**Kick-off: remote-controlled tracked orchard cultivator**

The regional agricultural service lends machines to growers on terraced vineyards and buys by open tender. Its tractors can't pass under the trellis wires, and walking behind a tiller on these banks has injured people. It wants a seatless tracked machine that tills between the rows while the operator stands clear. We plan for 200 a year.

**Size**
- It must pass under a wire 0.9 m above the ground and load onto the service's trailers, whose beds are 1.2 m wide and 2.4 m long.
- Mass up to 650 kg. Mean ground pressure up to 35 kPa.

**Work**
- Till at least 700 mm wide and 80 mm deep, with adjustable depth, at 1 km/h or more.
- Raise the blades at least 250 mm for transport, with 30 kg of soil clinging to the tiller.
- Climb 15 degrees with the tiller raised, and turn on the spot.
- Till for 1.5 hours between stops for energy. The terraces have no mains supply, and crews stay out all day.

**Control and safety**
- Radio control from 100 m.
- A stop command, lost signal or severed line in their control must disconnect the blades. They must stand still within 3 seconds, and the machine must hold on the slope.
- A person beside the machine must be able to stop it too. Any handhold there takes 400 N downward.
- Guards to ISO 4254-1.
- 12 V electrics, to suit the service's spares and jump leads.

**Conditions**
- Wet clay, dust, stones, weeds that wrap round shafts, and rain. Repairs are done in a village workshop with hand tools.

**Our means**
- We have welding, sheet-metal, machining, paint and assembly shops. Our suppliers cover forging, sand and die casting, injection and rotational moulding, thermoforming, gear cutting, heat treatment, springs, rubber, hydraulics and electronics.

**Design reasoning**

**What the work demands**

1. **Loads.** I size for 600 kg with soil. A 15 degree climb takes 600 × 9.81 × sin 15° = 1.5 kN, plus about 0.6 kN of rolling drag. Turning on the spot takes about 0.8 × 5,900 N × 0.70 m / 4 = 830 N m, or 1.1 kN at each track 780 apart. The outer track may need that and half the climb: 2.1 kN.

2. **Energy.** A 12 kW diesel at 2,200 rpm gives 52 N m. A battery loses because crews can't recharge it on the terraces.

**Two drives from one engine**

3. **Tracks by oil.** Steering clutches and a gearbox would need separate actuators for gear, reverse and each side. One hydraulic motor per track gives speed, reverse and steering from two proportional valves.
   - A 125 cc motor gives about 169 N m at 100 bar. The outer track needs 2.1 kN × 0.111 m = 233 N m, so direct drive fails.
   - A 29:65 gear pair raises the peak to about 360 N m.
   - Each pump section gives 3.2 cc × 2,904 rpm = 9.3 l/min. That turns the sprocket at about 30 rpm: 9 × 76.2 mm × 30/min × 60 min/h = 1.2 km/h.

4. **Blades by belt, gear and chain.** Pump and alternator take about 11 N m in straight work, which leaves 41 N m, or 9.4 kW. Through a second hydraulic circuit at about 68% efficiency, 6.4 kW would reach the rotor.
   - The mechanical ratio is 224/132 × 80/32 × 20/11 × 14/12 = 9.0. With a fifth allowed for losses, the rotor gets 300 N m at 244 rpm, or 7.7 kW.
   - A 380 N m ratchet limiter on the cross shaft holds the side chain's pull to 380 / 0.049 = 7.7 kN.

**Blades that let go when their control fails**

5. **Clutch.** Oil closes it and six springs open it, so lost pressure or current frees the blades. At 28 bar the ring piston pulls 4.0 kN. Less 0.6 kN of spring force, the two linings hold 2 × 0.3 × 3,380 N × 0.0595 m = 120 N m, against 70 N m in work.

6. **Brakes.** A 16 N m spring brake on the power take-off shaft gives 34 N m at the rotor. With about 0.5 kg m² to stop, that takes 0.5 × 25.6 / 34 = 0.4 s. Spring brakes in the travel motors hold the slope. A mushroom button, a key switch and a button on the side bar break the same stop circuit.
   - If only the clutch's hose or wire fails, the blades are disconnected, but the brake's coil would keep it lifted. A pressure switch on the clutch cylinder therefore cuts the coil's current below about 5 bar, where the linings hold only 2 × 0.3 × (710 − 600) N × 0.0595 m = 3.9 N m. The brake holds the clutch shaft with 16 × 32 / 80 = 6.4 N m.
   - If only the brake's circuit is cut, 34 N m can't stop driven blades. The controller therefore opens the clutch once the brake has drawn no current for 0.5 s.

**Lifting a chain-driven tiller**

7. **Pivot.** The arms swing on trunnions coaxial with the power take-off shaft. A hinge 50 mm away could change the chain's centres by 2 × 50 × sin 21° = 36 mm over the 42 degree swing.

8. **Cylinder.** The 50/30 cylinder pulls 12.6 kN at 100 bar. Its shortest lever is 0.16 m, at the lowest position, which gives 2.0 kN m. The soiled tiller needs at most about 154 kg × 9.81 × 0.65 m = 1.0 kN m. In work the valve floats and skids set the depth.

9. **Reaction.** That pull acts on the transaxle 193 mm above the track axle. Two 6 mm torque stays hold the case against turning, and saddles with caps hold its axle housings.

**Running gear in mud**

10. **Frame and wheels.** Two 60 × 60 × 4 box beams carry four road wheels a side on welded stub axles. With half the machine on one wheel, 3 kN bends the 20 mm bearing seat with 120 N m, or 153 MPa. A jolt over a stone can double that, so the axles are 42CrMo4. On the outer tread, 38 mm further out, the same load gives 298 MPa, or 596 MPa with the jolt. The steel's heat treatment and the notch at the seat's shoulder have to be worked out before release. Triple-lip seals run behind steel shields.

11. **Tracks.** Bought 76.2 pitch chains carry 64 stamped shoes, 150 wide. A stud draws each idler forward. There is no recoil spring, so the load on chain and idler axle from a stone caught in the sprocket is still to be calculated.

12. **Rotor.** Sixteen bolted blades stand on four holders. Each strip is cut twice a turn, every 42 mm of travel. Collars in the bearing housings' mouths keep weeds off the seals.

**Making 200 a year**

- Frame, arms and tiller: S235 and S355 tube and plate, sawn, laser-cut, folded and welded. This needs no dedicated forming tools.
- Transaxle halves, housings, wheels, idlers, large pulleys and chain covers: sand-cast iron with draft. Heavy bosses need risers, and bores and joints need machining stock.
- Gears: 16MnCr5, hobbed, case-hardened and ground. Sliding teeth are pointed at their entry.
- Shafts: 42CrMo4, turned, with splines or key seats.
- Shoes: stamped, since 12,800 a year carry a die.
- Hood and belt guard: vacuum-formed ASA on one-sided moulds, which asks for sloping walls and generous radii.
- Bought: engine, pump, motors, valves, cylinders, chains, bearings, rotor brake, limiter, radio and battery.

**Hoses and wiring**

Pressure hoses run from the deck-mounted valve bank to the motors and cylinders, and the return passes a cooler and a filter. Looms lie in three open combs with split grommets. Seven keyed sockets let the control box come off whole.

**Assembly and service**

1. Weld and paint the frame, then fit wheels and idlers.
2. Close the transaxle, lower it into its saddles, and add motors, caps, clutch and pressure switch.
3. Fit pump, alternator, tank, valves and engine, then the belts.
4. Build the tiller, slide it onto the right trunnion, bolt on the left arm, and fit arm chain, rotor brake and lift cylinder. Then bolt on the steel strip beside the belts' lower run, whose end covers one of the brake's screws.
5. Fit sprockets and close the tracks.
6. Fit battery, control box, guard and hood, fill the oil and test every stop.

The hood tips forward after one knob is slackened. Lining wear is taken up at the clutch's pull rod, and each blade comes off with two M10 bolts. For new belts or work on the rotor brake, guard and strip come off with six M6 bolts.

**Check against the brief**

| Target | Verdict |
|---|---|
| Height 0.9 m | Met: 0.80 m |
| Width 1.2 m | Met: 1.04 m, chain cover to skid |
| Length 2.4 m | Met: 2.04 m, about 2.2 m with the flap swung up |
| Mass 650 kg | To be weighed: 505 kg summed by group, perhaps 575 kg from the detailed pieces |
| Mean pressure 35 kPa | Met: 600 × 9.81 / (2 × 0.15 × 0.70) = 28 kPa; ballasted to 650 kg and with 30 kg of soil, 28 × 680 / 600 = 32 kPa |
| Tilling 700 × 80 mm | Met: 815 wide, skids set for about 75 or 95 deep |
| 1 km/h | Met by calculation: 1.2 km/h |
| Blades raised 250 mm, with soil | Met: about 320 mm |
| 15 degree climb and turning | Drive met by calculation: with ballast and soil, 233 × 680 / 600 = 264 N m of about 360. Tipping missed: balance is estimated to hold to 17 degrees, and two degrees are too few for a jolt. The frame's front needs ballast before release. Its mass and place have to be worked out once the machine is weighed, and the climb then tested; it costs ground pressure and part of the 75 kg between 575 and 650 |
| 1.5 h of tilling | To be tested: about 8 l at 3.6 l/h gives 2.2 h |
| Radio 100 m | To be tested: receiver rated 150 m |
| Blades disconnected by a stop, lost signal or severed line | To be tested: the springs open the clutch. If only the rotor brake's circuit is cut, the brake closes on driven blades and can't stop them, so the controller opens the clutch after 0.5 s without brake current |
| Blades still in 3 s | To be tested: 0.4 s calculated after a stop or lost signal, and 0.5 + 0.4 = 0.9 s after a cut in the brake's circuit. If only the clutch's hose or wire fails, the pressure switch lets the brake close; its setting has to be tested, since the brake may drag while the clutch closes |
| Machine held on the slope | To be tested: at 680 kg each motor's brake must hold 680 × 9.81 × sin 15° × 0.111 / 2 × 29 / 65 = 43 N m, and the supplier must confirm its rating |
| Stop from beside the machine | Met: mushroom button, key switch and side-bar button |
| Handhold 400 N | Met: with the load at the bar's end, 76 of 235 MPa in the bar, about 193 of 355 MPa in its S355 bracket |
| 12 V | Met: battery, starter and controls |
| Clay, dust, stones, weeds and rain | To be tested in the field, with the seals, shields and collars as drawn |
| Repair with hand tools | Met for blades, belts and rotor brake, which come off with spanners and hex keys. Not shown for pressed-in bearings: their pullers must be chosen |
| ISO 4254-1 | Open: reach past the track must be tested. The guard ends above the shoes, up to 97 mm over the belts' lower run, so a separate 5 mm steel strip on its stays covers that run inside the track. The strip clears the shoes by 13 mm and its bolt heads by 9; the idler's rib lets the chain stray by 1.5 |
| 200 a year | Processes chosen for it; not costed |

The model doesn't yet have the front ballast.

**Trade-offs I accept**

- The tracks span 930, so their outer edges leave marks beside the tilled strip.
- Only 54 mm clears the ground under the track beams.
- Transport is no faster than work.
- Hard turns take engine torque from the rotor.
- The first castings must be sawn through to check their heavy places.

design.py (build123d, millimetres) builds the pieces and their assembly, and ends with product, the parts list, where each made piece names the folder of its shop programs. Its other words: bodies: what moves as one, the first standing still; joins: how the copies of a body hold; joints: a tree, each at 0 in the pose drawn; stops: copies that meet at the end of a range; loops: pins that close a linkage; couples: gears, screws, belts and cables; followers: pushed along until they touch; springs: their two ends; cables: drawn only; order: each copy with the way it comes from, and how far; show: about six seconds of the product at work; beside: lies by the product; pushed: stays until it is moved on; digs: goes into the ground; yearly: how many are made in a year; spec: the ratings, loads, sizes and flows of such a product; drives: what moves each axis; tools: tool points with their payload; tolerances: datums, sizes and fits that matter, by piece. Part 1 of 5:

FILE: design.py
"""Remote-controlled tracked orchard cultivator.

x runs to the machine's left, y rearward from the nose, z up. A place on the side of the machine is (y, z).
A diesel belts a tandem pump, an alternator and a plate clutch. One hydraulic motor drives each track through
the transaxle; the clutch drives the tiller through a sliding gear and two chains; a cylinder lifts the tiller.
Oil closes the clutch and springs open it, and a spring brake holds the rotor: without current the blades stand.
The gear is shifted by hand, for transport, while the clutch is open; the tiller floats on its skids.
"""
import functools
import math

from build123d import *


def polar(at, radius, angle):
    return (at[0] + radius * math.cos(math.radians(angle)), at[1] + radius * math.sin(math.radians(angle)))


def ring_of(count, circle, start=45, at=(0, 0)):
    return [polar(at, circle / 2, start + 360 * k / count) for k in range(count)]


def belt_centres(length, d1, d2):
    """Distance between two pulleys for a belt of that pitch length."""
    b = length / 4 - math.pi * (d1 + d2) / 8
    return b + math.sqrt(b * b - (d1 - d2) ** 2 / 8)


def pitch_radius(pitch, teeth):
    return pitch / 2 / math.sin(math.pi / teeth)


# ---- Standard parts
SIDES = (1, -1)  # left, right
PITCH = {3: 0.5, 4: 0.7, 5: 0.8, 6: 1, 8: 1.25, 10: 1.5, 12: 1.75, 16: 2}  # ISO coarse threads
CLEAR = {3: 3.4, 4: 4.5, 5: 5.5, 6: 6.6, 8: 9, 10: 11, 12: 13.5, 16: 17.5}  # clearance holes
HEXAGON = {4: (7, 2.8, 3.2), 6: (10, 4, 5.2), 8: (13, 5.3, 6.8), 10: (16, 6.4, 8.4), 12: (18, 7.5, 10.8), 16: (24, 10, 14.8)}  # across flats, head, nut
SOCKET = {3: (5.5, 2.5), 4: (7, 3), 5: (8.5, 4), 6: (10, 5), 8: (13, 6), 10: (16, 8), 12: (18, 10)}  # head, key
BEARINGS = {6204: (20, 47, 14), 6205: (25, 52, 15), 6206: (30, 62, 16), 6207: (35, 72, 17), 6305: (25, 62, 17), 21306: (30, 72, 19)}
KEYS = {12.7: (3.18, 3.18, 1.8, 1.5), 15: (5, 5, 3, 2.3), 20: (6, 6, 3.5, 2.8), 25: (8, 7, 4, 3.3), 30: (8, 7, 4, 3.3)}  # SAE J744 and DIN 6885 by shaft: width, height, depth in shaft, in hub
SPLINES, SPLINE_TEETH = {25: (21, 5), 30: (26, 6), 34: (28, 7)}, 6  # ISO 14 by outside diameter: root diameter, width of a tooth
SPLINE_PLAY, SPLINE_RUN_OUT = 0.06, 6
CIRCLIPS = {20: (19, 4), 25: (23.9, 4.4)}  # DIN 471 by shaft: groove, lug
CLIP_T, CLIP_SLOT, SEAL_W, MUD_SEAL_W, SEAL_LAND = 1.2, 1.3, 7, 10, 16
BELT_A, BELT_B = (11, 8, 3.3, 118), (14, 11, 4.2, 190)  # ISO 4183: pitch width, height, pitch line below the top, largest pulley with the narrow groove
GROOVE_ANGLES, GROOVE_ROOM = (34, 38), 4
GRIP, STRETCH = 0.02, 0.97  # interference of a bearing ring; bore of a rubber grip, by its tube
PLATE = 8  # most plates of frame and tiller
WASHERS = {8: (8.4, 16, 1.6), 10: (10.5, 20, 2), 12: (13, 24, 2.5)}  # ISO 7089
GASKET_T, GASKET_GAP, PLUG_RING = 1.5, 1.2, (16, 20, 1.5)  # flat rubber, free and squeezed; DIN 7603
KEY_PLAY, END_FLOAT = 0.06, 0.6  # of a hub that slides on its key; of a shaft between its two bearings
SHOULDER_R, RING_CORNER = 1, 1.1  # fillet of a shaft behind a 21306, and that bearing's corner by ISO 15

# ---- Tracks
TRACK_X, TRACK_PITCH, TRACK_LINKS = 390, 76.2, 32
TRACK_ROLLER, TRACK_INNER, TRACK_PLATE_T, TRACK_PLATE_H, TRACK_PIN = 22, 16, 5, 26, 11
SHOE_W, SHOE_L, SHOE_T, SHOE_H, SHOE_BEND = 150, 60, 3, 13, 4
SHOE_WINDOW, SHOE_SEAT, SHOE_LUG = (40, 14), 21, 40  # mud window; pin line to the shoe's back; length of the weld lug
PIN_LINE = SHOE_H + SHOE_SEAT
SAG_RADIUS = 1400  # of the slack top run
AXLE = (1170, 190)
SPROCKET_TEETH, SPROCKET_T, SPROCKET_TIP = 9, 15, 120
WHEEL_R, WHEEL_YS = 71, (508, 674, 840, 1006)
WHEEL_Z = SHOE_H + WHEEL_R
WHEEL_GAP, WHEEL_HALF = 24, 52  # half the room for the chain; half the width
WHEEL_HUB, IDLER_HUB = (6204, 31, 28, 30), (6205, 33, 32, 35)  # bearing, radius of the hub, shoulder and root of the axle
WHEEL_SEATS, MUD_SHIELD_T, MUD_GAP = (-40, 26), 2, 1  # where the two bearings begin; a disc on the axle covers the seal
IDLER_R, IDLER_RIM = 110, 124  # pin line; tread

BEAM, BEAM_WALL, BEAM_X = 60, 4, 270
FRONT_Y, BEAM_END, GUIDE_END, CAP_T = 100, 1245, 400, 10
BEAM_TOP = WHEEL_Z + BEAM / 2
IDLER_Z = BEAM_TOP + BEAM / 2
GUIDE_SLOT = (IDLER_HUB[3] + 2, 260)
SLIDER, SLIDER_ENDS, STUD_DEEP, STUD_L = 51, (-75, 55), 30, 200
TENSION_BOLTS = ((-13, -12), (13, 12))
TUBE, TUBE_WALL = 40, 3
CROSS_YS = (170, 500, 790)
DECK_Z = BEAM_TOP + BEAM
DECK_TOP = DECK_Z + PLATE
POST_X, ARCH_Z = 170, 580
SHELF_Z, SHELF_T, BEARER_L = ARCH_Z + TUBE / 2, 6, 130
SHELF_TOP = SHELF_Z + SHELF_T
SADDLE_T, SADDLE_HALF, SADDLE_TOP, SADDLE_BOLT, CAP_TOP = 20, 72, -22, 58, 22  # heights from the axle
STAY_YS, STAY_ZS, STAY_W, STAY_T, STAY_X = (440, 730), (402, 422), 30, 10, 287
GUSSET, GUSSET_T = (40, 150), 5  # behind the rear stay
BELLY_Z, BELLY_T, RIB_T, RIB_Z = 80, 3, 6, 114  # the belly plate under the transaxle; the torque stays are its ribs
TIE_FOOT = (496, 534)  # the tie leads the lift cylinder's pull from the arch down to the deck
COMB_T, COMB_W, COMB_HOLE, COMB_PITCH, COMB_MOUTH = 2, 30, 16, 28, 11  # cable combs, open for the finished loom
COMB_Y, COMB_Z = CROSS_YS[2] + TUBE / 2 + COMB_PITCH / 2, 539  # first hole of the comb on the right post
DECK_COMB = (8, 758)
COMB_HOLES = [(COMB_PITCH * k, COMB_PITCH / 2) for k in range(4)]

# ---- Engine and belts
CRANK, FLYWHEEL_R, FLYWHEEL_X = (316, 370), 180, (122, 186)
ENGINE_FEET = [(x, y) for x in (-105, 85) for y in (215, 445)]
ENGINE_SLIDE, AUX_SLIDES = (-12, 20), ((-20, 16), (-18, 24))  # to fit and tension the belts: engine; pump, alternator
FILLER_Y, CANS_Y, CAP_D = 250, 379, 84
RADIATOR_Y, RADIATOR_Z, FAN = (100, 330), (170, 325), ((215, 250), 140)  # from the crankshaft
STARTER, OIL_SWITCH, WATER_SWITCH = (178, 138), (84, 120), (25, 355)
RELAY, RELAY_AT, RELAY_SCREWS = (50, 40, 30), (10, 130), [(-33, 0), (33, 0)]  # the starter relay, on the back of the water jacket
SHIELD_X, SHIELD_Y, SHIELD_Z, SHIELD_T, SHIELD_SCREWS = (100, 205), (650, 806), (450, 640), 2, [(112, 824), (142, 824)]
ENGINE_PD, CLUTCH_PD, SMALL_PD = 132, 224, 100
A_GROOVES, B_GROOVES, PULLEY_X = (196, 211), (234.5, 253.5, 272.5), (222, 285)
PULLEY_PILOT, PULLEY_WEB, PULLEY_BOLTS = 40, 12, ring_of(3, 64, 90)
MAIN_CENTRES, PUMP_LENGTH, ALTERNATOR_LENGTH = 640, 850, 930  # pitch lengths of A 820 and A 900
JOCKEY, JOCKEY_D, JOCKEY_W, JOCKEY_SLIDE = (700, 440), 90, 60, (-60, 12)  # presses the slack run of the three B 72; with the engine's slots it takes up 70 of their 1872
MAIN_SLOPE, AUX_Z = 2.7, 261
CLUTCH = polar(CRANK, MAIN_CENTRES, MAIN_SLOPE)
PUMP, ALTERNATOR = [(CRANK[0] + way * math.sqrt(belt_centres(length, ENGINE_PD, SMALL_PD) ** 2 - (CRANK[1] - AUX_Z) ** 2), AUX_Z)
                    for way, length in ((-1, PUMP_LENGTH), (1, ALTERNATOR_LENGTH))]
AUX_PILOT, AUX_BOLTS, AUX_EAR, AUX_SHAFT = 50.8, ring_of(2, 82.6, 90), 14, 15  # SAE J744 AA flange; the alternator's shaft
PUMP_SHAFT, PUMP_END, PUMP_KEY, PUMP_SCREW = 12.7, 38, (21, 28), 11.5  # SAE J744 AA shaft; middle and length of its key; set screw
PUMP_OUTLETS, PUMP_INLET = (116, 58), 156  # behind the flange
AUX_T, AUX_FACE, AUX_FEET = 6, 26, [(y, -40) for y in (-24, 24)]  # bracket; its face lies so far inside the belt
TANK_AT, VALVE_AT, THROTTLE_AT = (-188, 330), (-188, 660), (-30, 570)
TANK_FEET, VALVE_FEET, THROTTLE_FEET = [(0, -105), (0, 105)], [(0, -110), (0, 80)], [(0, -30), (0, 30)]
THROTTLE_STROKE, GOVERNOR, GOVERNOR_D = 40, (-135, 150, 100), 36  # the speed rod, from the crankshaft
THROTTLE_H, THROTTLE_REACH, ANCHOR_T, ANCHOR_YS = 24, 135, 10, (755, 540)  # anchors of the push-pull cable's sheath: on the deck, on the engine
COOLER_X, COOLER_Y, COOLER_Z, COOLER_PORTS = (-130, 80), (22, 62), (305, 455), (420, 380)  # oil cooler behind the nose's slots
COOLER_BOLTS, STAND_T = [(-82, 319), (-35, 319)], 8

# ---- Transaxle, its round pieces measured from the centre plane
MODULE, BACKLASH = 2.5, 0.2
TRAVEL_TEETH, PTO_TEETH = (29, 65), (32, 80)
MOTOR_ANGLE, PTO_ANGLE, SHIFT_ANGLE, SHIFT_REACH = 165, -7, 75, 80
MOTOR = polar(AXLE, MODULE * sum(TRAVEL_TEETH) / 2, MOTOR_ANGLE)
PIVOT = polar(CLUTCH, MODULE * sum(PTO_TEETH) / 2, PTO_ANGLE)
SHIFT = polar(CLUTCH, SHIFT_REACH, SHIFT_ANGLE)
TORQUE_BOLT, TORQUE_X = (965, 300), 72.5
CASE_PLUGS = [(1160, 300), polar(AXLE, 77.5, 230), (1085, 468)]  # oil level, drain, breather
CASE_ROOM = [(AXLE, 90), (PIVOT, 110), (SHIFT, 24), (CLUTCH, 62), (MOTOR, 70)]
CASE_IN, CASE_WALL, CASE_FACE, CASE_FLANGE, CASE_LIP, DRAFT = 54, 6, 70, 12, 25, 2
CASE_BOLT_LINE, CASE_BOLTS, SPOT_D, SPOT_DEEP, CASE_LOW = 16, 12, 15, 1.5, 87  # the flange ends flat at that height
DOWEL_HOLES, DOWEL_ZONE = {1: 8, -1: 8.04}, 0.04  # bored tight in the left half and sliding in the right; their position
SPIGOT_X, FLANGE_X, FIT = 56, 80, 0.04  # FIT comes off a spigot, or a shaft in its hub
SMALL_SPIGOT, SMALL_FLANGE, SMALL_BOLTS = 76, 112, 94
AXLE_SPIGOT, AXLE_FLANGE, AXLE_BOLTS, AXLE_SEAT, AXLE_END, AXLE_OUTER = 90, 128, 110, 86, 345, 318  # the last: where the outer 6207 begins
MOTOR_PILOT, MOTOR_BOLTS, MOTOR_FLANGE, MOTOR_END = 82.55, 106.4, 16, 228  # SAE A flange
MOTOR_PORTS, BRAKE_PORT, PORT_REACH = (175, 205), 104, 52
HUB_SPLINE = 354  # where the half shaft's outer teeth run out
GEAR_X, GEAR_HUB_X, PINION_X = (22, 48), 14, (20, 50)
HUB_END, HUB_D, HUB_BOLTS = 405, 60, ring_of(6, 86, 0)
RING_X = TRACK_X - SPROCKET_T / 2
JOURNAL, ARM_X, BOSS_X, BOSS_D = 60, 117, 93, 84
ARM_OUT = ARM_X + PLATE
BUSH_X, BUSH_L, ARM_RING, ARM_RING_X = 104, 20, (55, 3), 98  # the O-ring keeps the arm's oil in, and soil out
PTO_WHEEL_X, PTO_HUB_X = (-38, -16), -14
SLIDER_X, FORK_X, FORK_T, SHIFT_TRAVEL = (-39, -15, 2), -14.8, 10, 26
SHIFT_D, SHIFT_BODY, SHIFT_END, SHIFT_SEAL, DETENT_X = 16, 22, 106, 28, -24.5
TOOTH_LEAD, TOOTH_POINT = 2, 7.6  # the ends of sliding teeth are turned back, and pointed by a countersink in every gap
HANDLE_D, HANDLE_WALL, HANDLE_BEND, HANDLE_Z, HANDLE_X, HANDLE_PIN = 20, 2, 40, 554, (76, 365), 91
HANDLE_LEAD, HANDLE_SLOPE = 56, 65
QUILL_SEAT, QUILL_END = 187, 214
PULLEY_SEATS, FRICTION_X, PULLEY_ROOM = (218, 236), 252, 95
LINING, LINING_T, DISC_T, DISC_END = (146, 92), 3.5, 3, 286
PRESSURE_X = FRICTION_X + 2 * LINING_T + DISC_T
POSTS, POST_L, PLATE_RIM = ring_of(6, 168, 30), 25, (268, 275)  # the heads of the posts stop the open plate
SPRING_D, SPRING_WIRE, SPRING_COILS, SPRING_FREE = 15, 1.8, 4, 25  # they open the clutch with 0.6 kN, and keep it open with 0.5
SPRING_FITTED = PLATE_RIM[0] - FRICTION_X
ROD_D, ROD_SEAT, ROD_THREAD, ROD_RING, ROD_RING_X = 9.5, (291, 301), (285, 316), (7.5, 1.5), 276
CLUTCH_GAP, PISTON_D, PISTON_X, ROD_END, BARREL_END = 2, 47, (102, 120), 133, 150
CLUTCH_PORT = (42, 104)  # from the axis, and along it
SWITCH_TURN, SWITCH_L = 60, 50  # pressure switch: angle from the oil port, height
SWITCH_PORT = Plane((*polar((0, 0), CLUTCH_PORT[0], SWITCH_TURN), CLUTCH_PORT[1]), x_dir=(0, 0, 1), z_dir=(*polar((0, 0), 1, SWITCH_TURN), 0))
COVER_END, THRUST_WASHER = 92, (25, 35, 2)
BRAKE_D, BRAKE_L, BRAKE_SCREWS, BRAKE_SHAFT, BRAKE_HUB = 130, 62, ring_of(3, 112, PTO_ANGLE), 20, (130, 152)  # rotor brake

# ---- Tiller
CHAIN_PITCH, CHAIN_TEETH, CHAIN_LINKS, CHAIN_PLANES = 25.4, ((11, 20), (12, 14)), (42, 40), (28, 49)  # ISO 606 16B, arm and side, each so far outside its plate
CHAIN_HUBS, CHAIN_HUB_L, SET_SCREW_L = ((61, 80), (69, 80)), 32, 12  # hubs reach so far from that plane: outward on the arm, which keeps the pull near the PTO shaft's bearing
CHAIN_R = [[pitch_radius(CHAIN_PITCH, n) for n in teeth] for teeth in CHAIN_TEETH]
CHAIN_ROLLER, CHAIN_PLATE, CHAIN_SLACK = 15.88, 21.08, 0.6  # the slack comes off the centres
CHAIN_C = [CHAIN_PITCH * belt_centres(n, *[t / math.pi for t in teeth]) - CHAIN_SLACK for n, teeth in zip(CHAIN_LINKS, CHAIN_TEETH)]
LEAF_T, LEAF_W, LEAF_BACK, LEAF_FREE = 1, 28, -9.5, 14  # chain tensioners, from the slack run's outer edge
LEAF_XS, LEAF_SCREWS = (80, 122, 230, 248), [(88, 12), (108, 12)]  # heel, root, nose and tip
SIDE_SLOPE = -32
CROSS = polar(PIVOT, CHAIN_C[0], 0)
ROTOR = polar(CROSS, CHAIN_C[1], SIDE_SLOPE)
TILLER_X, CROSS_TUBE = 420, (102, 3)
TILLER_OUT = TILLER_X + PLATE
HITCH_BEAM, HOOD_BEAM = (1390, 302), (1479, 220)
DECK_T, DECK_BEND = 2.5, 6
DECK_LINE = [(HOOD_BEAM[0] + TUBE / 2, 203), (HOOD_BEAM[0] + TUBE / 2, 260), (1595, 420), (1850, 420), (1910, 370)]  # outside of the tiller's hood
SIDE_LINE = [(1451, 192), (1655, 100), (1800, 100), (1910, 150), (1970, 250), (1960, 357), (1856, 428), (1588, 428), (1451, 262)]
SHOE_ARC, SHOE_R, SHOE_SIZE = (236, 320), 99, (60, 5)  # wear shoe under the side cover; it meets the ground with the blades 96 deep
ARM_LAP, ARM_TOE = 15, 10  # the right arm runs round the hood beam, up the hood's front wall and so far past its fold; width at both ends
ARM_BOLTS = [(1305, 350), (1305, 416), (1345, 383)]
HOUSING_D, HOUSING_FLANGE, HOUSING_BOLTS, HOUSING_T, HOUSING_SEAT = 88, 136, 118, 10, -17  # bearing housings
HOUSING_MOUTH, COLLAR_D, COLLAR_X = -40, 70, (380, 398)  # a collar of the rotor runs in the housing's mouth, and keeps soil and weeds off the seal
SHIM_T = 1  # paper gasket under each housing; 0.5 or 1.5 sets the shaft's end play
COVER_ROOM, COVER_DEEP, COVER_WALL, COVER_LIP, COVER_FLANGE = ((76, 99), (82, 75)), 71, 5, 23, 9
COVER_BOLT_LINE, COVER_BOLTS, COVER_CAP = 15, 10, (43, 122)  # screws
COVER_PLUGS = [[(150, 0), polar((CHAIN_C[0], 0), 78, 90)], [(200, 0), polar((CHAIN_C[1], 0), 54, -90 - SIDE_SLOPE)]]  # oil level and drain
ROTOR_TUBE, ROTOR_HALF, FLANGE_XS, FLANGE_TWIST, HOLDER_T = (60, 5), 370, (-307.5, -102.5, 102.5, 307.5), 22.5, 10  # rotor
BLADE_R, BLADE_T, BLADE_BEND, BLADE_REACH, BLADE_ROOT, BLADE_BOLTS = 200, 6, 20, 95, 37, (53, 81)  # blades
BLADE_BACK, BLADE_EDGE, BLADE_LAND, BLADE_BEVEL = -30, 30, 1, 20
BLADE_RELIEF, BLADE_LEAN = 20, 10  # of the cutting leg behind its edge, so that the heel runs 12 inside the cut; of the shank on that leg
BLADE_AXIS = polar((BLADE_EDGE, 0), BLADE_R, 90 + BLADE_RELIEF)
FLAP_PIN, FLAP_LEAN, FLAP_T, FLAP_L, FLAP_SWING, FLAP_STOP = (1930, 320), 12, 2, 270, 60, 55  # flap
FLAP_EYE = (20, 28)  # down the flap, and ahead of it
SKID_Y, SKID_T, SKID_W, SOLE_T, SKID_BOLTS, SKID_STEP, SKID_Z = 1885, 10, 60, 6, (200, 250), 25, 110  # skids
RAM_X, RAM_CLOSED, RAM_PIN, RAM_EYE = -101, 355, 25, 30  # lift cylinder 50/30 x 150
RAM_FOOT, RAM_HEAD = (853, ARCH_Z), polar(PIVOT, 285, 39)
RAM_OUT = math.dist(RAM_FOOT, RAM_HEAD) - RAM_CLOSED
LIFT_RANGE = [-13.5, 28.5]  # the cylinder's stroke

# ---- Hood, nose and belt guard
SKIN, SEAM_Z, NOSE_Z = 4, 430, 168
HOOD_HALF, HOOD_L, HOOD_LEAN, HOOD_FLARE, HOOD_CORNER, HOOD_EDGE = 228, 840, 1.5, 3.2, 72, 26
HOOD_ROWS = [  # y, height of the crown, height of the shoulder, step between them
    (-40, 582, 580, 0), (20, 644, 630, 0), (110, 708, 658, 20), (220, 765, 670, 60), (330, 793, 674, 86),
    (480, 800, 676, 94), (620, 797, 678, 90), (730, 789, 678, 82), (800, 738, 674, 40), (860, 684, 666, 0)]
STEP_X, STEP_W = 195, 64  # flank of the raised centre
HOOD_HEM = [(18, SEAM_Z - 20), (75, 462, 200), (130, 520, 150), (240, 562, 200), (816, 562, 10)]  # y, z, radius
HOOD_NOTCH = 620  # lower edge of the rear wall
WINDOW, WINDOW_R, WINDOW_Z = (210, 132), 20, 537
FILLER_D, WINDOW_SCREW = 110, (117, 0)
SLOT_SIZE, SLOT_ZS = (210, 22), (272, 335, 398)
NOSE_LAP = (455, 486)  # top edge under the lamp, and round the corners
STRIPE = [(142, NOSE_Z, 25), (152, 405, 120), (205, 478, 150), (330, 512, 400), (600, 526, 150), (715, 584, 4), (232, 584, 60), (118, 540, 60), (84, NOSE_LAP[1], 0)]  # y, z, radius
LAMP, LAMP_DEEP, LAMP_PLUG, LAMP_BOX_T, LAMP_SCREWS = (150, 96), 100, 16, 1, [(-40, 0), (40, 0)]
HINGE, HINGE_X, HINGE_T, HINGE_EAR, DECK_FRONT = (24, 200), 100, 5, (-17, 24), 38  # the hood tips forward until its bracket meets the deck's edge
BRACKET_T, KNOB, KNOB_X, KNOB_TURNS = 3, (860, 642), -68, (2, 10)  # a star knob holds it shut: turns to free it, and to come off
GUARD_X, GUARD_WALL, GUARD_Z, GUARD_ARCH = (222, 312), 3, 345, [(250, 345), (610, 389), (940, 345)]
BELT_STRIP_T, STRIP_HOLES = 5, [(y, z) for y in (STAY_YS[0], JOCKEY[0]) for z in (325, 355)]  # covers the belts' lower run, inside the track
GUARD_BODY, GUARD_RIB, GUARD_BUMP = [((272, 370), 86), (CLUTCH, 138)], [((290, 418), 20), ((870, 482), 26)], [(CLUTCH, 56)]

# ---- Side bar, battery and controls
BAR, BAR_D, BAR_WALL, BAR_X, BAR_GRIP = (880, 706), 34, 2.5, (160, 520), (462, 40)
BAIL_X, BAIL_DROP, BAIL_WIRE, BAIL_BEND = (338, 442), 50, 6, 14
BATTERY, BATTERY_AT, TRAY_Z, TRAY_T, TRAY_H, TRAY_EAR = (175, 240, 205), (-364, 556), 320, 3, 26, 28  # clear of the track when its top run is taut
TRAY = [size + 4 * TRAY_T + 1 for size in BATTERY[:2]]
TRAY_POSTS = [(-BEAM_X - 8, BATTERY_AT[1] + s * 100) for s in SIDES]
CLAMP_REACH, CLAMP_T, CLAMP_ROD = (TRAY[1] + TRAY_EAR) / 2 + 2, 5, 220
FUSES, FUSES_Y, FUSE_SCREWS = (34, 76, 26), 60, [(0, -45), (0, 45)]  # fuse box on the battery's clamp
BOX, BOX_AT, BOX_WALL, BOX_FLOOR, RIM_W, RIM_T, LID_T = (200, 120, 90), (40, 936), 3, 2, 12, 4, 2  # control box
BOX_BOLTS = [(-55, 0), (55, 0)]
LID_SCREWS = [(s * x, w * y) for x, y in (((BOX[0] + RIM_W) / 2, 36), (45, (BOX[1] + RIM_W) / 2)) for s in SIDES for w in SIDES]
BOARD, BOARD_T, BOARD_LIFT, BOARD_HOLES = (170, 100), 1.6, 10, [(x, y) for x in (-80, 0, 80) for y in (-45, 45)]
TERMINAL_Y, PLUG_Y, BRAKE_TERMINAL_X = 14, -36, 27  # rows on the board
SOCKET_XS, SOCKET_Z, SOCKET_D, BRAKE_SOCKET_Y, PLUG_END = (-70, -42, -14, 14, 42, 70), 48, 16, 25, 44  # six in the rear wall, one in the left
STOP_AT, KEY_AT, RADIO_AT, PANEL_HOLE = (55, 0), (5, 0), (-55, 0), 22.3
RADIO, RADIO_SCREWS, TRANSMITTER_AT = (44, 76, 22), [(0, -28), (0, 28)], (-620, 1000)


# ================================================================ Shared sketches and features
BASE = (Align.CENTER, Align.CENTER, Align.MIN)


def outline(points, plane=Plane.XY):
    """A closed outline through (u, v) or (u, v, corner radius)."""
    with BuildSketch() as flat:
        corners = [p[:2] for p in points]
        turning = sum(a[0] * b[1] - a[1] * b[0] for a, b in zip(corners, corners[1:] + corners[:1]))
        Polygon(*(corners if turning > 0 else corners[::-1]), align=None)
        for p in points:
            if p[2:] and p[2]:
                fillet(flat.vertices().sort_by_distance((p[0], p[1], 0))[0], p[2])
    return plane * flat.sketch


def hull(circles, grow=0, plane=Plane.XY):
    """The taut outline round circles (centre, radius), given counter-clockwise; one with a negative radius presses it in from outside."""
    with BuildSketch() as flat:
        if len(circles) == 1:
            with Locations(circles[0][0]):
                Circle(circles[0][1] + grow)
        else:
            pairs = list(zip(circles, circles[1:] + circles[:1]))
            leaves = [heading(a, b) - math.degrees(math.acos((r - q) / math.dist(a, b))) for (a, r), (b, q) in pairs]
            with BuildLine():
                for ((a, r), (b, q)), come, go in zip(pairs, leaves[-1:] + leaves[:-1], leaves):
                    CenterArc(a, abs(r + grow), come + 180 * (r < 0), (go - come) % 360 - 360 * (r < 0))
                    Line(polar(a, r + grow, go), polar(b, q + grow, go))
            make_face()
    return plane * flat.sketch


def heading(a, b):
    return math.degrees(math.atan2(b[1] - a[1], b[0] - a[0]))


def level(z):
    return Plane.XY.offset(z)


def strip(line, thick, radius, plane):
    """Section of bent sheet: one face follows the line, the metal lies to its right, radius is inside each bend."""
    ways = [heading(a, b) for a, b in zip(line, line[1:])]
    turns = [0, *[(b - a + 180) % 360 - 180 for a, b in zip(ways, ways[1:])], 0]
    near = [(*p, t and radius + thick * (t < 0)) for p, t in zip(line, turns)]
    far = [(*polar(p, thick / math.cos(math.radians(t / 2)), w + t / 2 - 90), t and radius + thick * (t > 0)) for p, w, t in zip(line, ways[:1] + ways, turns)]
    return outline(near + far[::-1], plane)


def stepped(start, outside, bore=(), edge=0.5):
    """Half section of a turned piece: (diameter, up to z) outside and in the bore, with a lead-in on every outer corner."""
    def run(steps):
        ends = [start, *[z for _, z in steps]]
        return [(d / 2, z) for (d, _), a, b in zip(steps, ends, ends[1:]) for z in (a, b)]
    points = run(outside) + run(bore or [(0, outside[-1][1])])[::-1]
    broken = []
    for a, p, b in zip(points[-1:] + points[:-1], points, points[1:] + points[:1]):
        convex = (p[0] - a[0]) * (b[1] - p[1]) - (p[1] - a[1]) * (b[0] - p[0]) > 0
        if convex and p[0] and min(math.dist(a, p), math.dist(b, p)) >= 2 * edge:
            broken += [polar(p, edge, heading(p, a)), polar(p, edge, heading(p, b))]
        else:
            broken.append(p)
    return outline(broken, Plane.XZ)


def turned(start, outside, bore=(), edge=0.5):
    revolve(stepped(start, outside, bore, edge), Axis.Z)


def bar(d, z0, z1, at=((0, 0),), plane=Plane.XY, mode=Mode.ADD):
    """Round bosses from z0 to z1 above the plane."""
    with Locations(*[plane.location * Pos(*p, min(z0, z1)) for p in at]):
        Cylinder(d / 2, abs(z1 - z0), align=BASE, mode=mode)


def drill(d, at=((0, 0),), z0=-1000, z1=1000, plane=Plane.XY):
    bar(d, z0, z1, at, plane, Mode.SUBTRACT)


def tap(d, at, face, deep, plane=Plane.XY):
    """Blind tapped holes, drilled three pitches deeper; deep is negative downward."""
    drill(d, at, face, face + deep, plane)
    drill(d - PITCH[d], at, face, face + deep + math.copysign(3 * PITCH[d], deep), plane)


def block(x, y, z, mode=Mode.ADD, radius=0):
    """A block between two values on each axis, its upright edges rounded."""
    corners = [(x[0], y[0], radius), (x[1], y[0], radius), (x[1], y[1], radius), (x[0], y[1], radius)]
    extrude(outline(corners, level(z[0])), z[1] - z[0], dir=(0, 0, 1), mode=mode)


def key_seat(shaft, middle, length):
    width, height, deep, _ = KEYS[shaft]
    seat = Plane((shaft / 2 - deep, 0, middle), x_dir=(0, 0, 1), z_dir=(1, 0, 0))
    extrude(hull([(((width - length) / 2, 0), width / 2), (((length - width) / 2, 0), width / 2)], plane=seat), height, mode=Mode.SUBTRACT)


def keyway(shaft, play=0):
    width, _, _, deep = KEYS[shaft]
    block((0, shaft / 2 + deep), (-(width + play) / 2, (width + play) / 2), (-1000, 1000), Mode.SUBTRACT)


def spline_gap(size):
    """The flat floor between two teeth of a splined shaft: its distance from the axis, and its width."""
    root, width = [v - SPLINE_PLAY for v in SPLINES[size]]
    half = math.pi / SPLINE_TEETH - math.asin(width / root)
    return root / 2 * math.cos(half), root * math.sin(half)


def spline(size, end, stop):
    """Straight teeth with a gap on +x, from the shaft's end; the cutter has run out at stop."""
    (floor, width), way, deep = spline_gap(size), math.copysign(1, stop - end), 5
    ends = sorted((end - way * width, stop - way * SPLINE_RUN_OUT))
    for k in range(SPLINE_TEETH):
        out = Vector(*polar((0, 0), 1, 360 * k / SPLINE_TEETH))
        gap = hull([((z, 0), width / 2) for z in ends], deep * math.tan(math.pi / SPLINE_TEETH), Plane(out * (floor + deep), x_dir=(0, 0, 1), z_dir=-out))
        extrude(gap, deep, taper=180 / SPLINE_TEETH, mode=Mode.SUBTRACT)


def spline_bore(size, stock=0):
    """The section of the broach; stock is left in the bore for grinding."""
    root, width = SPLINES[size]
    with BuildSketch() as section:
        with PolarLocations(size / 2, SPLINE_TEETH, 180 / SPLINE_TEETH):
            Rectangle(size / 2, width)
        Circle(size / 2 + 0.15, mode=Mode.INTERSECT)
        Circle(root / 2 - stock)
    return section.sketch


def ring_groove(ring, z):
    """For an O-ring (bore, cord) on a shaft."""
    bore, half = ring[0], ring[1] * 2 / 3
    revolve(outline([(bore / 2, z - half), (bore, z - half), (bore, z + half), (bore / 2, z + half)], Plane.XZ), Axis.Z, mode=Mode.SUBTRACT)


def clip_groove(shaft, z):
    revolve(outline([(CIRCLIPS[shaft][0] / 2, z), (shaft, z), (shaft, z + CLIP_SLOT), (CIRCLIPS[shaft][0] / 2, z + CLIP_SLOT)], Plane.XZ), Axis.Z, mode=Mode.SUBTRACT)


def round_shoulders(shaft, *zs):
    """Fillets where seats of that diameter meet their shoulders."""
    fillet([e for e in edges().filter_by(GeomType.CIRCLE) if any(math.dist((2 * e.radius, e.arc_center.Z), (shaft, z)) < 0.1 for z in zs)], SHOULDER_R)


def vee(belt, diameter, z, room=0):
    """Section of a V-belt on a pulley; with room, of its groove, which is narrower on a small pulley."""
    width, height, pitch_line, small = belt
    slope = math.tan(math.radians(GROOVE_ANGLES[not room or diameter > small] / 2))
    low, high = pitch_line - height - room, pitch_line + room
    return [(diameter / 2 + rise, z + s * (width / 2 + rise * slope)) for s, rise in ((-1, low), (-1, high), (1, high), (1, low))]


def belt_grooves(belt, diameter, zs):
    for z in zs:
        revolve(outline(vee(belt, diameter, z, GROOVE_ROOM), Plane.XZ), Axis.Z, mode=Mode.SUBTRACT)


def gear_teeth(teeth, z):
    """Involute spur teeth, 20 degrees, with a tooth on +x."""
    pitch = MODULE * teeth / 2
    base, tip, root = pitch * math.cos(math.radians(20)), pitch + MODULE, pitch - 1.25 * MODULE
    involute = lambda r: math.degrees(math.tan(a := math.acos(min(base / r, 1))) - a)
    half = lambda r: math.degrees((math.pi * MODULE - BACKLASH * 2) / 4 / pitch) + involute(pitch) - involute(r)
    start = root + 0.3 * MODULE
    flank = [(root, half(root) + math.degrees((0.25 if teeth < 40 else 0.12) * MODULE / root)), *[(r, half(r)) for r in (start, (start + tip) / 2, tip)]]
    edges = []
    for k in range(teeth):
        ahead, behind, after = [[(*polar((0, 0), r, 360 * n / teeth + s * a), z) for r, a in flank] for n, s in ((k, -1), (k, 1), (k + 1, -1))]
        edges += [Edge.make_line(*ahead[:2]), Edge.make_three_point_arc(*ahead[1:]), Edge.make_line(ahead[3], behind[3]),
                  Edge.make_three_point_arc(*behind[:0:-1]), Edge.make_line(behind[1], behind[0]), Edge.make_line(behind[0], after[0])]
    return Face(Wire(edges))


def chain_teeth(teeth, pitch, roller, tip, z=0):
    """Sprocket teeth with a gap on +x: each flank is struck from the next roller."""
    pins, seat = ring_of(teeth, 2 * pitch_radius(pitch, teeth), 0), roller / 2 + 0.1
    with BuildSketch(mode=Mode.PRIVATE) as tooth:
        Circle(tip)
        for pin in pins[:2]:
            with Locations(pin):
                Circle(pitch - seat - 0.1, mode=Mode.INTERSECT)
    with BuildSketch() as flat:
        Polygon(*pins, align=None)
        with PolarLocations(0, teeth):
            add(tooth.sketch)
        with Locations(*pins):
            Circle(seat + 0.15, mode=Mode.SUBTRACT)
    return level(z) * flat.sketch


def box_tube(width, height, wall, length):
    with BuildPart() as tube:
        with BuildSketch():
            RectangleRounded(width, height, 2 * wall)
            RectangleRounded(width - 2 * wall, height - 2 * wall, wall, mode=Mode.SUBTRACT)
        extrude(amount=length)
    return tube.part


def pan(width, depth, height, thick, ears=0):
    """A folded pan on z = 0 with open corners; ears turn outward on the two walls across x."""
    x, y, corner = width / 2, depth / 2, 2 * thick + 1
    line = [(-x, height), (-x, 0), (x, 0), (x, height)]
    line = [(-x - ears, height - thick), (-x, height - thick), *line[1:3], (x, height - thick), (x + ears, height - thick)] if ears else line
    with BuildPart() as folded:
        extrude(strip(line[::-1], thick, thick, Plane.XZ), y - corner, both=True)
        extrude(strip([(y, height), (y, 0), (-y, 0), (-y, height)], thick, thick, Plane.YZ), x - corner, both=True)
    return folded.part


def bent_rod(points, radius, d, wall=0):
    with BuildPart() as rod:
        with BuildLine() as path:
            FilletPolyline(*points, radius=radius)
        with BuildSketch(Plane(points[0], z_dir=Vector(points[1]) - Vector(points[0]))):
            Circle(d / 2)
            if wall:
                Circle(d / 2 - wall, mode=Mode.SUBTRACT)
        sweep(path=path.wire())
    return rod.part


# ================================================================ Standard parts
@functools.cache
def make_bolt(d, length):
    with BuildPart() as bolt:
        with BuildSketch():
            RegularPolygon(HEXAGON[d][0] / 2, 6, major_radius=False)
        extrude(amount=HEXAGON[d][1])
        bar(d, -length, 0)
    return bolt.part


@functools.cache
def make_cap_screw(d, length):
    with BuildPart() as screw:
        bar(SOCKET[d][0], 0, d)
        bar(d, -length, 0)
        with BuildSketch(level(d)):
            RegularPolygon(SOCKET[d][1] / 2, 6, major_radius=False)
        extrude(amount=-0.55 * d, mode=Mode.SUBTRACT)
    return screw.part


@functools.cache
def make_nut(d, collar=0):
    with BuildPart() as nut:
        with BuildSketch():
            RegularPolygon(HEXAGON[d][0] / 2, 6, major_radius=False)
        extrude(amount=HEXAGON[d][2])
        if collar:
            bar(HEXAGON[d][0] - 1, 0, HEXAGON[d][2] + collar)
        drill(d)
    return nut.part


def make_thin_nut(d, outside, height):
    with BuildPart() as nut:
        with BuildSketch():
            RegularPolygon(outside / 2, 6, major_radius=False)
        extrude(amount=height)
        drill(d)
    return nut.part


@functools.cache
def make_ring(bore, outside, length):
    """Washers, bushes, linings, standoffs, studs, pins, and springs as fitted."""
    with BuildPart() as ring:
        bar(outside, 0, length)
        if bore:
            drill(bore)
    return ring.part


@functools.cache
def make_bearing_ring(number, outer):
    """The inner ring, or the outer ring with its balls and shields."""
    bore, outside, width = BEARINGS[number]
    race = bore + 0.32 * (outside - bore)
    with BuildPart() as ring:
        turned(0, [(outside if outer else race, width)], [(race + 0.1 if outer else bore, width)], RING_CORNER if number == 21306 and not outer else 0.3)
    return ring.part


@functools.cache
def make_seal(shaft, outside):
    """The lip faces +z."""
    r, rim = shaft / 2, outside / 2 + 0.15
    with BuildPart() as seal:
        revolve(outline([(r + 1.5, 0), (rim, 0), (rim, SEAL_W), (rim - 2, SEAL_W), (rim - 2, 2), (r + 2.5, 2), (r + 2.5, 6.5), (r + 1.5, 6.5), (r, 5), (r + 1.5, 2)], Plane.XZ), Axis.Z)
    return seal.part


@functools.cache
def make_mud_seal(shaft, outside):
    """The oil lip faces +z; two more lips, with grease between them, face the soil."""
    r, rim = shaft / 2, outside / 2 + 0.15
    lips = [(r + 1.5, MUD_SEAL_W - 0.5), (r, 8), (r + 1.5, 6), (r, 3.5), (r + 1.5, 3.5), (r, 1)]
    with BuildPart() as seal:
        revolve(outline([(r + 1.5, 0), (rim, 0), (rim, MUD_SEAL_W), (rim - 2, MUD_SEAL_W), (rim - 2, 5), (r + 2.5, 5), (r + 2.5, MUD_SEAL_W - 0.5), *lips], Plane.XZ), Axis.Z)
    return seal.part


@functools.cache
def make_o_ring(bore, cord):
    with BuildPart() as ring:
        Torus((bore + cord) / 2, cord / 2)
    return ring.part


@functools.cache
def make_end_cap(outside):
    with BuildPart() as cap:
        turned(0, [(outside + 0.3, SEAL_W)], [(outside - 4, SEAL_W - 2), (0, SEAL_W)])
    return cap.part


@functools.cache
def make_circlip(shaft):
    groove, lug = CIRCLIPS[shaft]
    with BuildPart() as clip:
        with BuildSketch():
            with Locations((0, 0.5)):
                Circle(groove / 2 + 2.2)
            with Locations((0, -groove / 2 - lug / 2 + 0.8)):
                Rectangle(12, lug)
            Circle(groove / 2, mode=Mode.SUBTRACT)
            Rectangle(3.6, groove, align=(Align.CENTER, Align.MAX), mode=Mode.SUBTRACT)
        extrude(amount=CLIP_T)
    return clip.part


@functools.cache
def make_key(shaft, length):
    with BuildPart() as key:
        with BuildSketch():
            SlotOverall(length, KEYS[shaft][0])
        extrude(amount=KEYS[shaft][1])
    return key.part


@functools.cache
def make_shoulder_screw(d, length, thread, thread_l, head, head_h):
    with BuildPart() as screw:
        turned(-thread_l, [(thread, 0), (d - 0.03, length), (head, length + head_h)])
        with BuildSketch(level(length + head_h)):
            RegularPolygon(d / 4, 6, major_radius=False)
        extrude(amount=-4.5, mode=Mode.SUBTRACT)
    return screw.part


@functools.cache
def make_set_screw(d, length):
    """Its point lies on z = 0."""
    with BuildPart() as screw:
        turned(0, [(d, length)], edge=d / 5)
    return screw.part


def make_oil_plug(breather=False):
    with BuildPart() as plug:
        turned(-12, [(16, 0), (21, 3)])
        with BuildSketch(level(3)):
            RegularPolygon(8.5, 6, major_radius=False)
        extrude(amount=6)
        if breather:
            turned(9, [(12, 11), (20, 18)])
    return plug.part


def make_grommet():
    with BuildPart() as grommet:
        turned(-2, [(COMB_HOLE + 5, 0), (COMB_HOLE, COMB_T), (COMB_HOLE + 5, COMB_T + 2)], [(12, COMB_T + 2)])
        block((0, COMB_HOLE), (-0.2, 0.2), (-2, COMB_T + 2), Mode.SUBTRACT)
    return grommet.part


def make_ferrule():
    with BuildPart() as ferrule:
        turned(-ANCHOR_T, [(10, 0), (10.5, 14)])
        with BuildSketch():
            RegularPolygon(7, 6, major_radius=False)
        extrude(amount=5)
        drill(6.2)
    return ferrule.part


def make_belt(belt, *pulleys):
    """Round pulleys (centre, pitch diameter), counter-clockwise; one with a negative diameter runs on its back."""
    with BuildPart() as loop:
        path = hull([(at, d / 2) for at, d in pulleys]).wire()
        start = path.position_at(0)
        at, d = min(pulleys, key=lambda pulley: abs((start - Vector(pulley[0])).length - abs(pulley[1]) / 2))
        outward = ((start - Vector(at)) * d).normalized()
        sweep(outline(vee(belt, 0, 0), Plane(start, x_dir=outward, z_dir=outward.cross(Vector(0, 0, 1)))), path)
    return loop.part


def link_places(pins):
    return [Location(((a[0] + b[0]) / 2, (a[1] + b[1]) / 2, 0), heading(a, b)) for a, b in zip(pins, pins[1:] + pins[:1])]


def make_chain(pins, roller, inner, plate_t, plate_h, pin, lug=0):
    """A closed roller chain through pins that run clockwise; lug raises a weld pad on each plate."""
    links = link_places(pins)
    with BuildPart() as chain:
        for k in (0, 1):
            with BuildSketch(*[level(s * (inner / 2 + (k + 0.5) * plate_t + 0.3 * k) - plate_t / 2) for s in SIDES]):
                with Locations(*links[k::2]):
                    SlotCenterToCenter(math.dist(*pins[:2]), plate_h)
                    if lug:
                        Rectangle(SHOE_LUG, lug, align=(Align.CENTER, Align.MIN))
            extrude(amount=plate_t)
        bar(roller, -inner / 2, inner / 2, pins)
        bar(pin, -inner / 2 - 2 * plate_t - 2, inner / 2 + 2 * plate_t + 2, pins)
    return chain.part


# ================================================================ Tracks
def track_run(idler_y):
    """The pins of one track, clockwise from the sprocket, and how far the last link falls short of closing it."""
    idler, r = (idler_y, IDLER_Z), pitch_radius(TRACK_PITCH, SPROCKET_TEETH)
    a, b, c = SAG_RADIUS + IDLER_R, SAG_RADIUS + r, math.dist(idler, AXLE)
    sag = polar(idler, a, heading(idler, AXLE) + math.degrees(math.acos((a * a + c * c - b * b) / (2 * a * c))))
    knee = (WHEEL_YS[-1] + 65, PIN_LINE)
    leave = heading(AXLE, knee) + math.degrees(math.acos(r / math.dist(AXLE, knee)))
    arc = lambda at, radius, start, end: [polar(at, radius, start + (end - start) * k / 200) for k in range(201)]
    path = [*arc(AXLE, r, MOTOR_ANGLE - 120, leave), knee, *arc(idler, IDLER_R, 270, heading(idler, sag)),
            *arc(sag, SAG_RADIUS, heading(sag, idler), heading(sag, AXLE)), *arc(AXLE, r, heading(AXLE, sag), -60)]
    pins = path[:1]
    for p, q in zip(path, path[1:]):
        while math.dist(pins[-1], q) >= TRACK_PITCH:
            off, aside = math.dist(p, pins[-1]), math.radians(heading(p, pins[-1]) - heading(p, q))
            pins.append(polar(p, off * math.cos(aside) + math.sqrt(TRACK_PITCH**2 - (off * math.sin(aside)) ** 2), heading(p, q)))
    return pins[:TRACK_LINKS], heading(AXLE, pins[TRACK_LINKS]) - MOTOR_ANGLE + 120 if len(pins) > TRACK_LINKS else -90


def tensioned():
    """Where the tension stud holds the idler when the track just closes."""
    tight, slack = 270, 345
    for _ in range(24):
        middle = (tight + slack) / 2
        tight, slack = (middle, slack) if track_run(middle)[1] > 0 else (tight, middle)
    return tight


IDLER = (tensioned(), IDLER_Z)


def make_track_chain():
    return make_chain(track_run(IDLER[0])[0], TRACK_ROLLER, TRACK_INNER, TRACK_PLATE_T, TRACK_PLATE_H, TRACK_PIN, SHOE_SEAT)


def make_track_shoe():
    half = SHOE_L / 2
    with BuildPart() as shoe:
        extrude(strip([(half, SHOE_H), (half, 0), (-half, 0), (-half, SHOE_H)], SHOE_T, SHOE_BEND, Plane.YZ), SHOE_W / 2, both=True)
        with BuildSketch():
            SlotOverall(*SHOE_WINDOW)
        extrude(amount=SHOE_T, mode=Mode.SUBTRACT)
    return shoe.part


def wheel(number, rim):
    """A cast wheel from half its section, hub first; the bore takes a seal, two bearings and a cap."""
    outside, width = BEARINGS[number][1] - GRIP, BEARINGS[number][2]
    with BuildPart() as cast:
        revolve(outline([(0, -WHEEL_HALF), *[(r, -z) for r, z in rim], *rim[::-1], (0, WHEEL_HALF)], Plane.XZ), Axis.Z)
        drill(BEARINGS[number][1] - 7)
        for s, floor in ((-1, WHEEL_SEATS[0] + width), (1, WHEEL_SEATS[1])):
            revolve(outline([(0, floor), (outside / 2, floor), (outside / 2, s * (WHEEL_HALF - 1)), (outside / 2 + 1, s * WHEEL_HALF), (0, s * WHEEL_HALF)], Plane.XZ), Axis.Z, mode=Mode.SUBTRACT)
    return cast.part


def make_road_wheel():
    number, hub, *_ = WHEEL_HUB
    return wheel(number, [(hub - 1, WHEEL_HALF), (hub, 35), (hub + 3, 32), (WHEEL_R - 12, 32), (WHEEL_R - 9, 35), (WHEEL_R - 8, WHEEL_HALF), (WHEEL_R - 1, WHEEL_HALF),
                          (WHEEL_R, WHEEL_HALF - 1), (WHEEL_R, WHEEL_GAP), (hub + 3, WHEEL_GAP), (hub, WHEEL_GAP - 3)])


def make_idler():
    (number, hub, *_), rib = IDLER_HUB, IDLER_R - TRACK_ROLLER / 2
    return wheel(number, [(hub - 1, WHEEL_HALF), (hub + 1, 8), (hub + 5, 4), (74, 4), (78, 8), (80, 32), (IDLER_RIM - 11, 32), (IDLER_RIM - 8, 35), (IDLER_RIM - 7, WHEEL_HALF),
                          (IDLER_RIM - 1, WHEEL_HALF), (IDLER_RIM, WHEEL_HALF - 1), (IDLER_RIM, WHEEL_GAP), (86, WHEEL_GAP), (86, SPROCKET_T / 2 - 1), (rib, SPROCKET_T / 2 - 1)])


def stub_axle(hub, start):
    """From the middle of the track; start is the x of its welded end."""
    number, _, shoulder, root = hub
    bore, _, width = BEARINGS[number]
    with BuildPart() as axle:
        turned(start - TRACK_X, [(root - 0.1, -WHEEL_HALF - MUD_GAP), (shoulder, WHEEL_SEATS[0]), (bore, WHEEL_SEATS[1] + width + 4)])
        clip_groove(bore, WHEEL_SEATS[1] + width)
    return axle.part


def make_wheel_axle():
    return stub_axle(WHEEL_HUB, BEAM_X - BEAM / 2 - 5)


def make_idler_axle():
    return stub_axle(IDLER_HUB, BEAM_X - SLIDER / 2 + 5)


def make_wheel_shield():
    return make_ring(WHEEL_HUB[3] + 0.2, 2 * WHEEL_HUB[1], MUD_SHIELD_T)


def make_idler_shield():
    return make_ring(IDLER_HUB[3] + 0.2, 2 * IDLER_HUB[1], MUD_SHIELD_T)


def make_idler_slider():
    with BuildPart() as slider:
        block((-SLIDER / 2, SLIDER / 2), (-SLIDER / 2, SLIDER / 2), SLIDER_ENDS, radius=BEAM_WALL)
        drill(IDLER_HUB[3], plane=Plane.YZ)
        tap(16, [(0, 0)], SLIDER_ENDS[0], STUD_DEEP + 4)
    return slider.part


def make_track_sprocket():
    with BuildPart() as sprocket:
        extrude(chain_teeth(SPROCKET_TEETH, TRACK_PITCH, TRACK_ROLLER, SPROCKET_TIP), SPROCKET_T)
        drill(HUB_D + 0.4)
        drill(16, ring_of(SPROCKET_TEETH, 160, 20))
        drill(CLEAR[10], HUB_BOLTS)
    return sprocket.part


def make_sprocket_hub():
    with BuildPart() as hub:
        turned(AXLE_OUTER + BEARINGS[6207][2], [(46, AXLE_END - SEAL_W - 1), (50, AXLE_END + 3), (HUB_D, RING_X - 13), (108, RING_X), (HUB_D, HUB_END)],
               [(35 + FIT, HUB_SPLINE + SPLINE_RUN_OUT), (SPLINES[34][0], HUB_END)])
        extrude(spline_bore(34), 1000, both=True, mode=Mode.SUBTRACT)
        drill(10, HUB_BOLTS)
    return hub.part


# ================================================================ Frame: tubes lie along z, plates are drawn as they stand
def make_track_beam():
    with BuildPart() as beam:
        add(box_tube(BEAM, BEAM, BEAM_WALL, BEAM_END - FRONT_Y - CAP_T))
        drill(WHEEL_HUB[3], [(0, y - FRONT_Y - CAP_T) for y in WHEEL_YS], plane=Plane.YZ)
    return beam.part


def make_idler_guide():
    width, length = GUIDE_SLOT
    with BuildPart() as guide:
        add(box_tube(BEAM, BEAM, BEAM_WALL, GUIDE_END - FRONT_Y))
        extrude(hull([((0, 0), width / 2), ((0, length - width / 2), width / 2)], plane=Plane.YZ), BEAM, mode=Mode.SUBTRACT)
    return guide.part


def make_beam_cap():
    with BuildPart() as cap:
        block((-BEAM / 2, BEAM / 2), (-BEAM / 2, BEAM / 2), (0, CAP_T), radius=2 * BEAM_WALL)
        drill(10, TENSION_BOLTS)
    return cap.part


def make_tension_plate():
    with BuildPart() as plate:
        block((-BEAM / 2, BEAM / 2), (-BEAM / 2, 1.5 * BEAM), (0, CAP_T), radius=2 * BEAM_WALL)
        drill(CLEAR[10], TENSION_BOLTS)
        drill(CLEAR[16], [(0, BEAM)])
    return plate.part


def make_front_member():
    return box_tube(TUBE, BEAM, TUBE_WALL, 2 * BEAM_X - BEAM)


def make_cross_member():
    return box_tube(TUBE, BEAM, TUBE_WALL, 2 * BEAM_X + BEAM)

def feet(at, holes):
    return [(at[0] + x, at[1] + y) for x, y in holes]


AUX_XS = [x - AUX_FACE for x in A_GROOVES]
AUX_PAIRS = [[(x + dx, at[0] + dy) for dy, dx in AUX_FEET] for x, at in zip(AUX_XS, (PUMP, ALTERNATOR))]
AUX_HOLES = AUX_PAIRS[0] + AUX_PAIRS[1]
UNIT_HOLES = feet(TANK_AT, TANK_FEET) + feet(VALVE_AT, VALVE_FEET)


def make_deck():
    rear = CROSS_YS[2] + TUBE / 2
    slots = [(at, at, ENGINE_SLIDE, 12) for at in ENGINE_FEET] + [(*holes, slide, 8) for holes, slide in zip(AUX_PAIRS, AUX_SLIDES)]
    with BuildPart() as deck:
        extrude(outline([(-125, DECK_FRONT, 10), (150, DECK_FRONT, 10), (190, 70, 20), (190, rear), (-215, rear), (-215, 150, 20), (-125, 110, 20)]), PLATE)
        for x, y in (((-10, 85), (62, 135)), ((-75, 55), (195, 462)), ((112, 165), (195, 462)), ((-158, -128), (195, 462)), ((5, 110), (540, 750)), ((-158, -62), (550, 750)), ((126, 170), (645, 760))):
            block(x, y, (0, PLATE), Mode.SUBTRACT, 12)
        for (x, first), (_, last), (ahead, back), d in slots:
            extrude(hull([((x, first + ahead), CLEAR[d] / 2), ((x, last + back), CLEAR[d] / 2)]), PLATE, dir=(0, 0, 1), mode=Mode.SUBTRACT)
        drill(CLEAR[8], UNIT_HOLES)
        drill(CLEAR[6], feet(THROTTLE_AT, THROTTLE_FEET))
    return deck.part


def make_arch_post():
    return box_tube(TUBE, TUBE, TUBE_WALL, ARCH_Z - TUBE / 2 - DECK_TOP)


def make_arch_bar():
    return box_tube(TUBE, TUBE, TUBE_WALL, 2 * POST_X + TUBE)


def make_shelf():
    with BuildPart() as shelf:
        block((KNOB_X, POST_X + 12), (CROSS_YS[2] - 12, BOX_AT[1] + 35), (0, SHELF_T), radius=8)
        drill(6, SHIELD_SCREWS)
        drill(CLEAR[6], feet(BOX_AT, BOX_BOLTS))
    return shelf.part


def make_shelf_bearer():
    return box_tube(TUBE, TUBE, TUBE_WALL, BEARER_L)


def make_arch_tie():
    front, low = CROSS_YS[2] - TUBE / 2, ARCH_Z - TUBE / 2
    with BuildPart() as tie:
        extrude(outline([*[(y, DECK_TOP) for y in TIE_FOOT], (front + 34, low), (front, low), (front, low + 26)]), PLATE)
    return tie.part


def make_cable_comb():
    with BuildPart() as comb:
        ends = -COMB_W / 2, COMB_HOLES[-1][0] + COMB_W / 2
        extrude(outline([(ends[0], 0), (ends[1], 0), (ends[1], COMB_W, 5), (ends[0], COMB_W, 5)]), COMB_T)
        drill(COMB_HOLE, COMB_HOLES)
        for x, y in COMB_HOLES:
            block((x - COMB_MOUTH / 2, x + COMB_MOUTH / 2), (y, COMB_W), (0, COMB_T), Mode.SUBTRACT)
    return comb.part


def make_cable_anchor():
    with BuildPart() as anchor:
        extrude(outline([(-14, -THROTTLE_H), (14, -THROTTLE_H), (14, 14, 10), (-14, 14, 10)]), ANCHOR_T)
        drill(10)  # M10 x 1
    return anchor.part


def make_cooler_stand():
    x, top = COOLER_BOLTS[1]
    with BuildPart() as stand:
        extrude(outline([(-HINGE_X, DECK_TOP), (x + 15, DECK_TOP), (x + 15, top + 14, 8), (-HINGE_X, top + 14)]), STAND_T)
        drill(CLEAR[8], COOLER_BOLTS)
    return stand.part


def hinge_lug(back):
    """The eye of the hood's hinge, on a plate whose outline goes on from the deck through these corners."""
    y, z = HINGE
    with BuildPart() as lug:
        extrude(outline([(y - 12, z + 12, 10), (y - 12, z - 12, 10), (DECK_FRONT - 2, z - 12), (DECK_FRONT + 4, DECK_TOP), *back]), PLATE)
        drill(8, [HINGE])
    return lug.part


def make_hinge_lug():
    return hinge_lug([(75, DECK_TOP), (45, HINGE[1] + 12, 10)])


def make_cooler_gusset():
    """Braces the cooler's stand, and reaches back over the front member."""
    front, top = COOLER_Y[1] + 1, COOLER_BOLTS[0][1] + 14
    return hinge_lug([(CROSS_YS[0] + 4, DECK_TOP), (CROSS_YS[0] + 4, 204, 8), (82, 226, 10), (front + 12, top), (front, top), (front, COOLER_Z[0] - 5), (40, HINGE[1] + 12)])


def make_hood_catch():
    y, z = KNOB
    with BuildPart() as catch:
        extrude(outline([(y - 20, SHELF_TOP), (y + 12, SHELF_TOP), (y + 12, z + 12, 8), (y - 12, z + 12, 8)]), PLATE)
        drill(8, [KNOB])
    return catch.part


def make_heat_shield():
    """Keeps the silencer's heat off the hood."""
    (inner, outer), (front, riser), (low, top) = SHIELD_X, SHIELD_Y, SHIELD_Z
    with BuildPart() as shield:
        extrude(strip([(riser + 32, SHELF_TOP), (riser, SHELF_TOP), (riser, top), (front, top)], SHIELD_T, SHIELD_T, Plane.YZ.offset(inner)), outer - inner - 5)
        extrude(strip([(outer, low), (outer, top), (inner, top)], SHIELD_T, SHIELD_T, Plane.XZ.offset(-front)), -115)
        drill(CLEAR[6], SHIELD_SCREWS)
    return shield.part


def make_ram_lug():
    foot = CROSS_YS[2] + TUBE / 2 - RAM_FOOT[0]
    with BuildPart() as lug:
        extrude(outline([(foot, -14), (-15, -25), (25, -25, 22), (25, 25, 22), (-15, 25), (foot, 14)]), PLATE)
        drill(RAM_PIN + 0.3)
    return lug.part


def make_saddle():
    with BuildPart() as saddle:
        block((-SADDLE_HALF, SADDLE_HALF), (BEAM_TOP - AXLE[1], SADDLE_TOP), (0, SADDLE_T))
        drill(AXLE_SEAT)
        tap(10, [(s * SADDLE_BOLT, SADDLE_T / 2) for s in SIDES], -SADDLE_TOP, 21, Plane.XZ)
    return saddle.part


def make_saddle_cap():
    low, r = SADDLE_TOP + 2, AXLE_SEAT / 2
    with BuildPart() as cap:
        extrude(outline([(-SADDLE_HALF, low), (SADDLE_HALF, low), (SADDLE_HALF, CAP_TOP, 3), (48, CAP_TOP), (42, 58, 30), (-42, 58, 30), (-48, CAP_TOP), (-SADDLE_HALF, CAP_TOP, 3)]), SADDLE_T)
        drill(AXLE_SEAT)
        block((-r, r), (low, 0), (0, SADDLE_T), Mode.SUBTRACT)
        drill(CLEAR[10], [(s * SADDLE_BOLT, SADDLE_T / 2) for s in SIDES], plane=Plane.XZ)
    return cap.part


BELLY = [(CROSS_YS[2] + TUBE / 2, BEAM_TOP + 6), (AXLE[0] - 50, BELLY_Z + BELLY_T), (AXLE[0] + 45, BELLY_Z + BELLY_T)]  # the plate's upper face


def make_torque_stay():
    (root, knee, tail), (y, z) = BELLY, TORQUE_BOLT
    with BuildPart() as stay:
        extrude(outline([root, (*knee, 2 * BELLY_T), tail, (tail[0], tail[1] + 12), (knee[0], RIB_Z), (y + 15, 150, 30), (y + 22, z + 22, 20), (y - 12, z + 22, 20), (root[0], DECK_TOP)]), RIB_T)
        extrude(outline([(root[0] + 15, 150, 12), (y - 22, 145, 12), (y - 18, z - 32, 12)]), RIB_T, mode=Mode.SUBTRACT)
        drill(CLEAR[12], [TORQUE_BOLT])
    return stay.part


def make_belly_plate():
    """Slides the machine over stones that would hit the transaxle."""
    with BuildPart() as plate:
        extrude(strip(BELLY, BELLY_T, 2 * BELLY_T, Plane.YZ), TORQUE_X + RIB_T + 4, both=True)
    return plate.part


def make_front_stay():
    y, top = STAY_YS[0], STAY_ZS[0]
    with BuildPart() as stay:
        extrude(outline([(y - STAY_W / 2, BEAM_TOP), (y + STAY_W / 2, BEAM_TOP), (y + STAY_W / 2, top + 12, 8), (y - STAY_W / 2, top + 12, 8)]), STAY_T)
        drill(6, [(y, top), *STRIP_HOLES[:2]])
    return stay.part
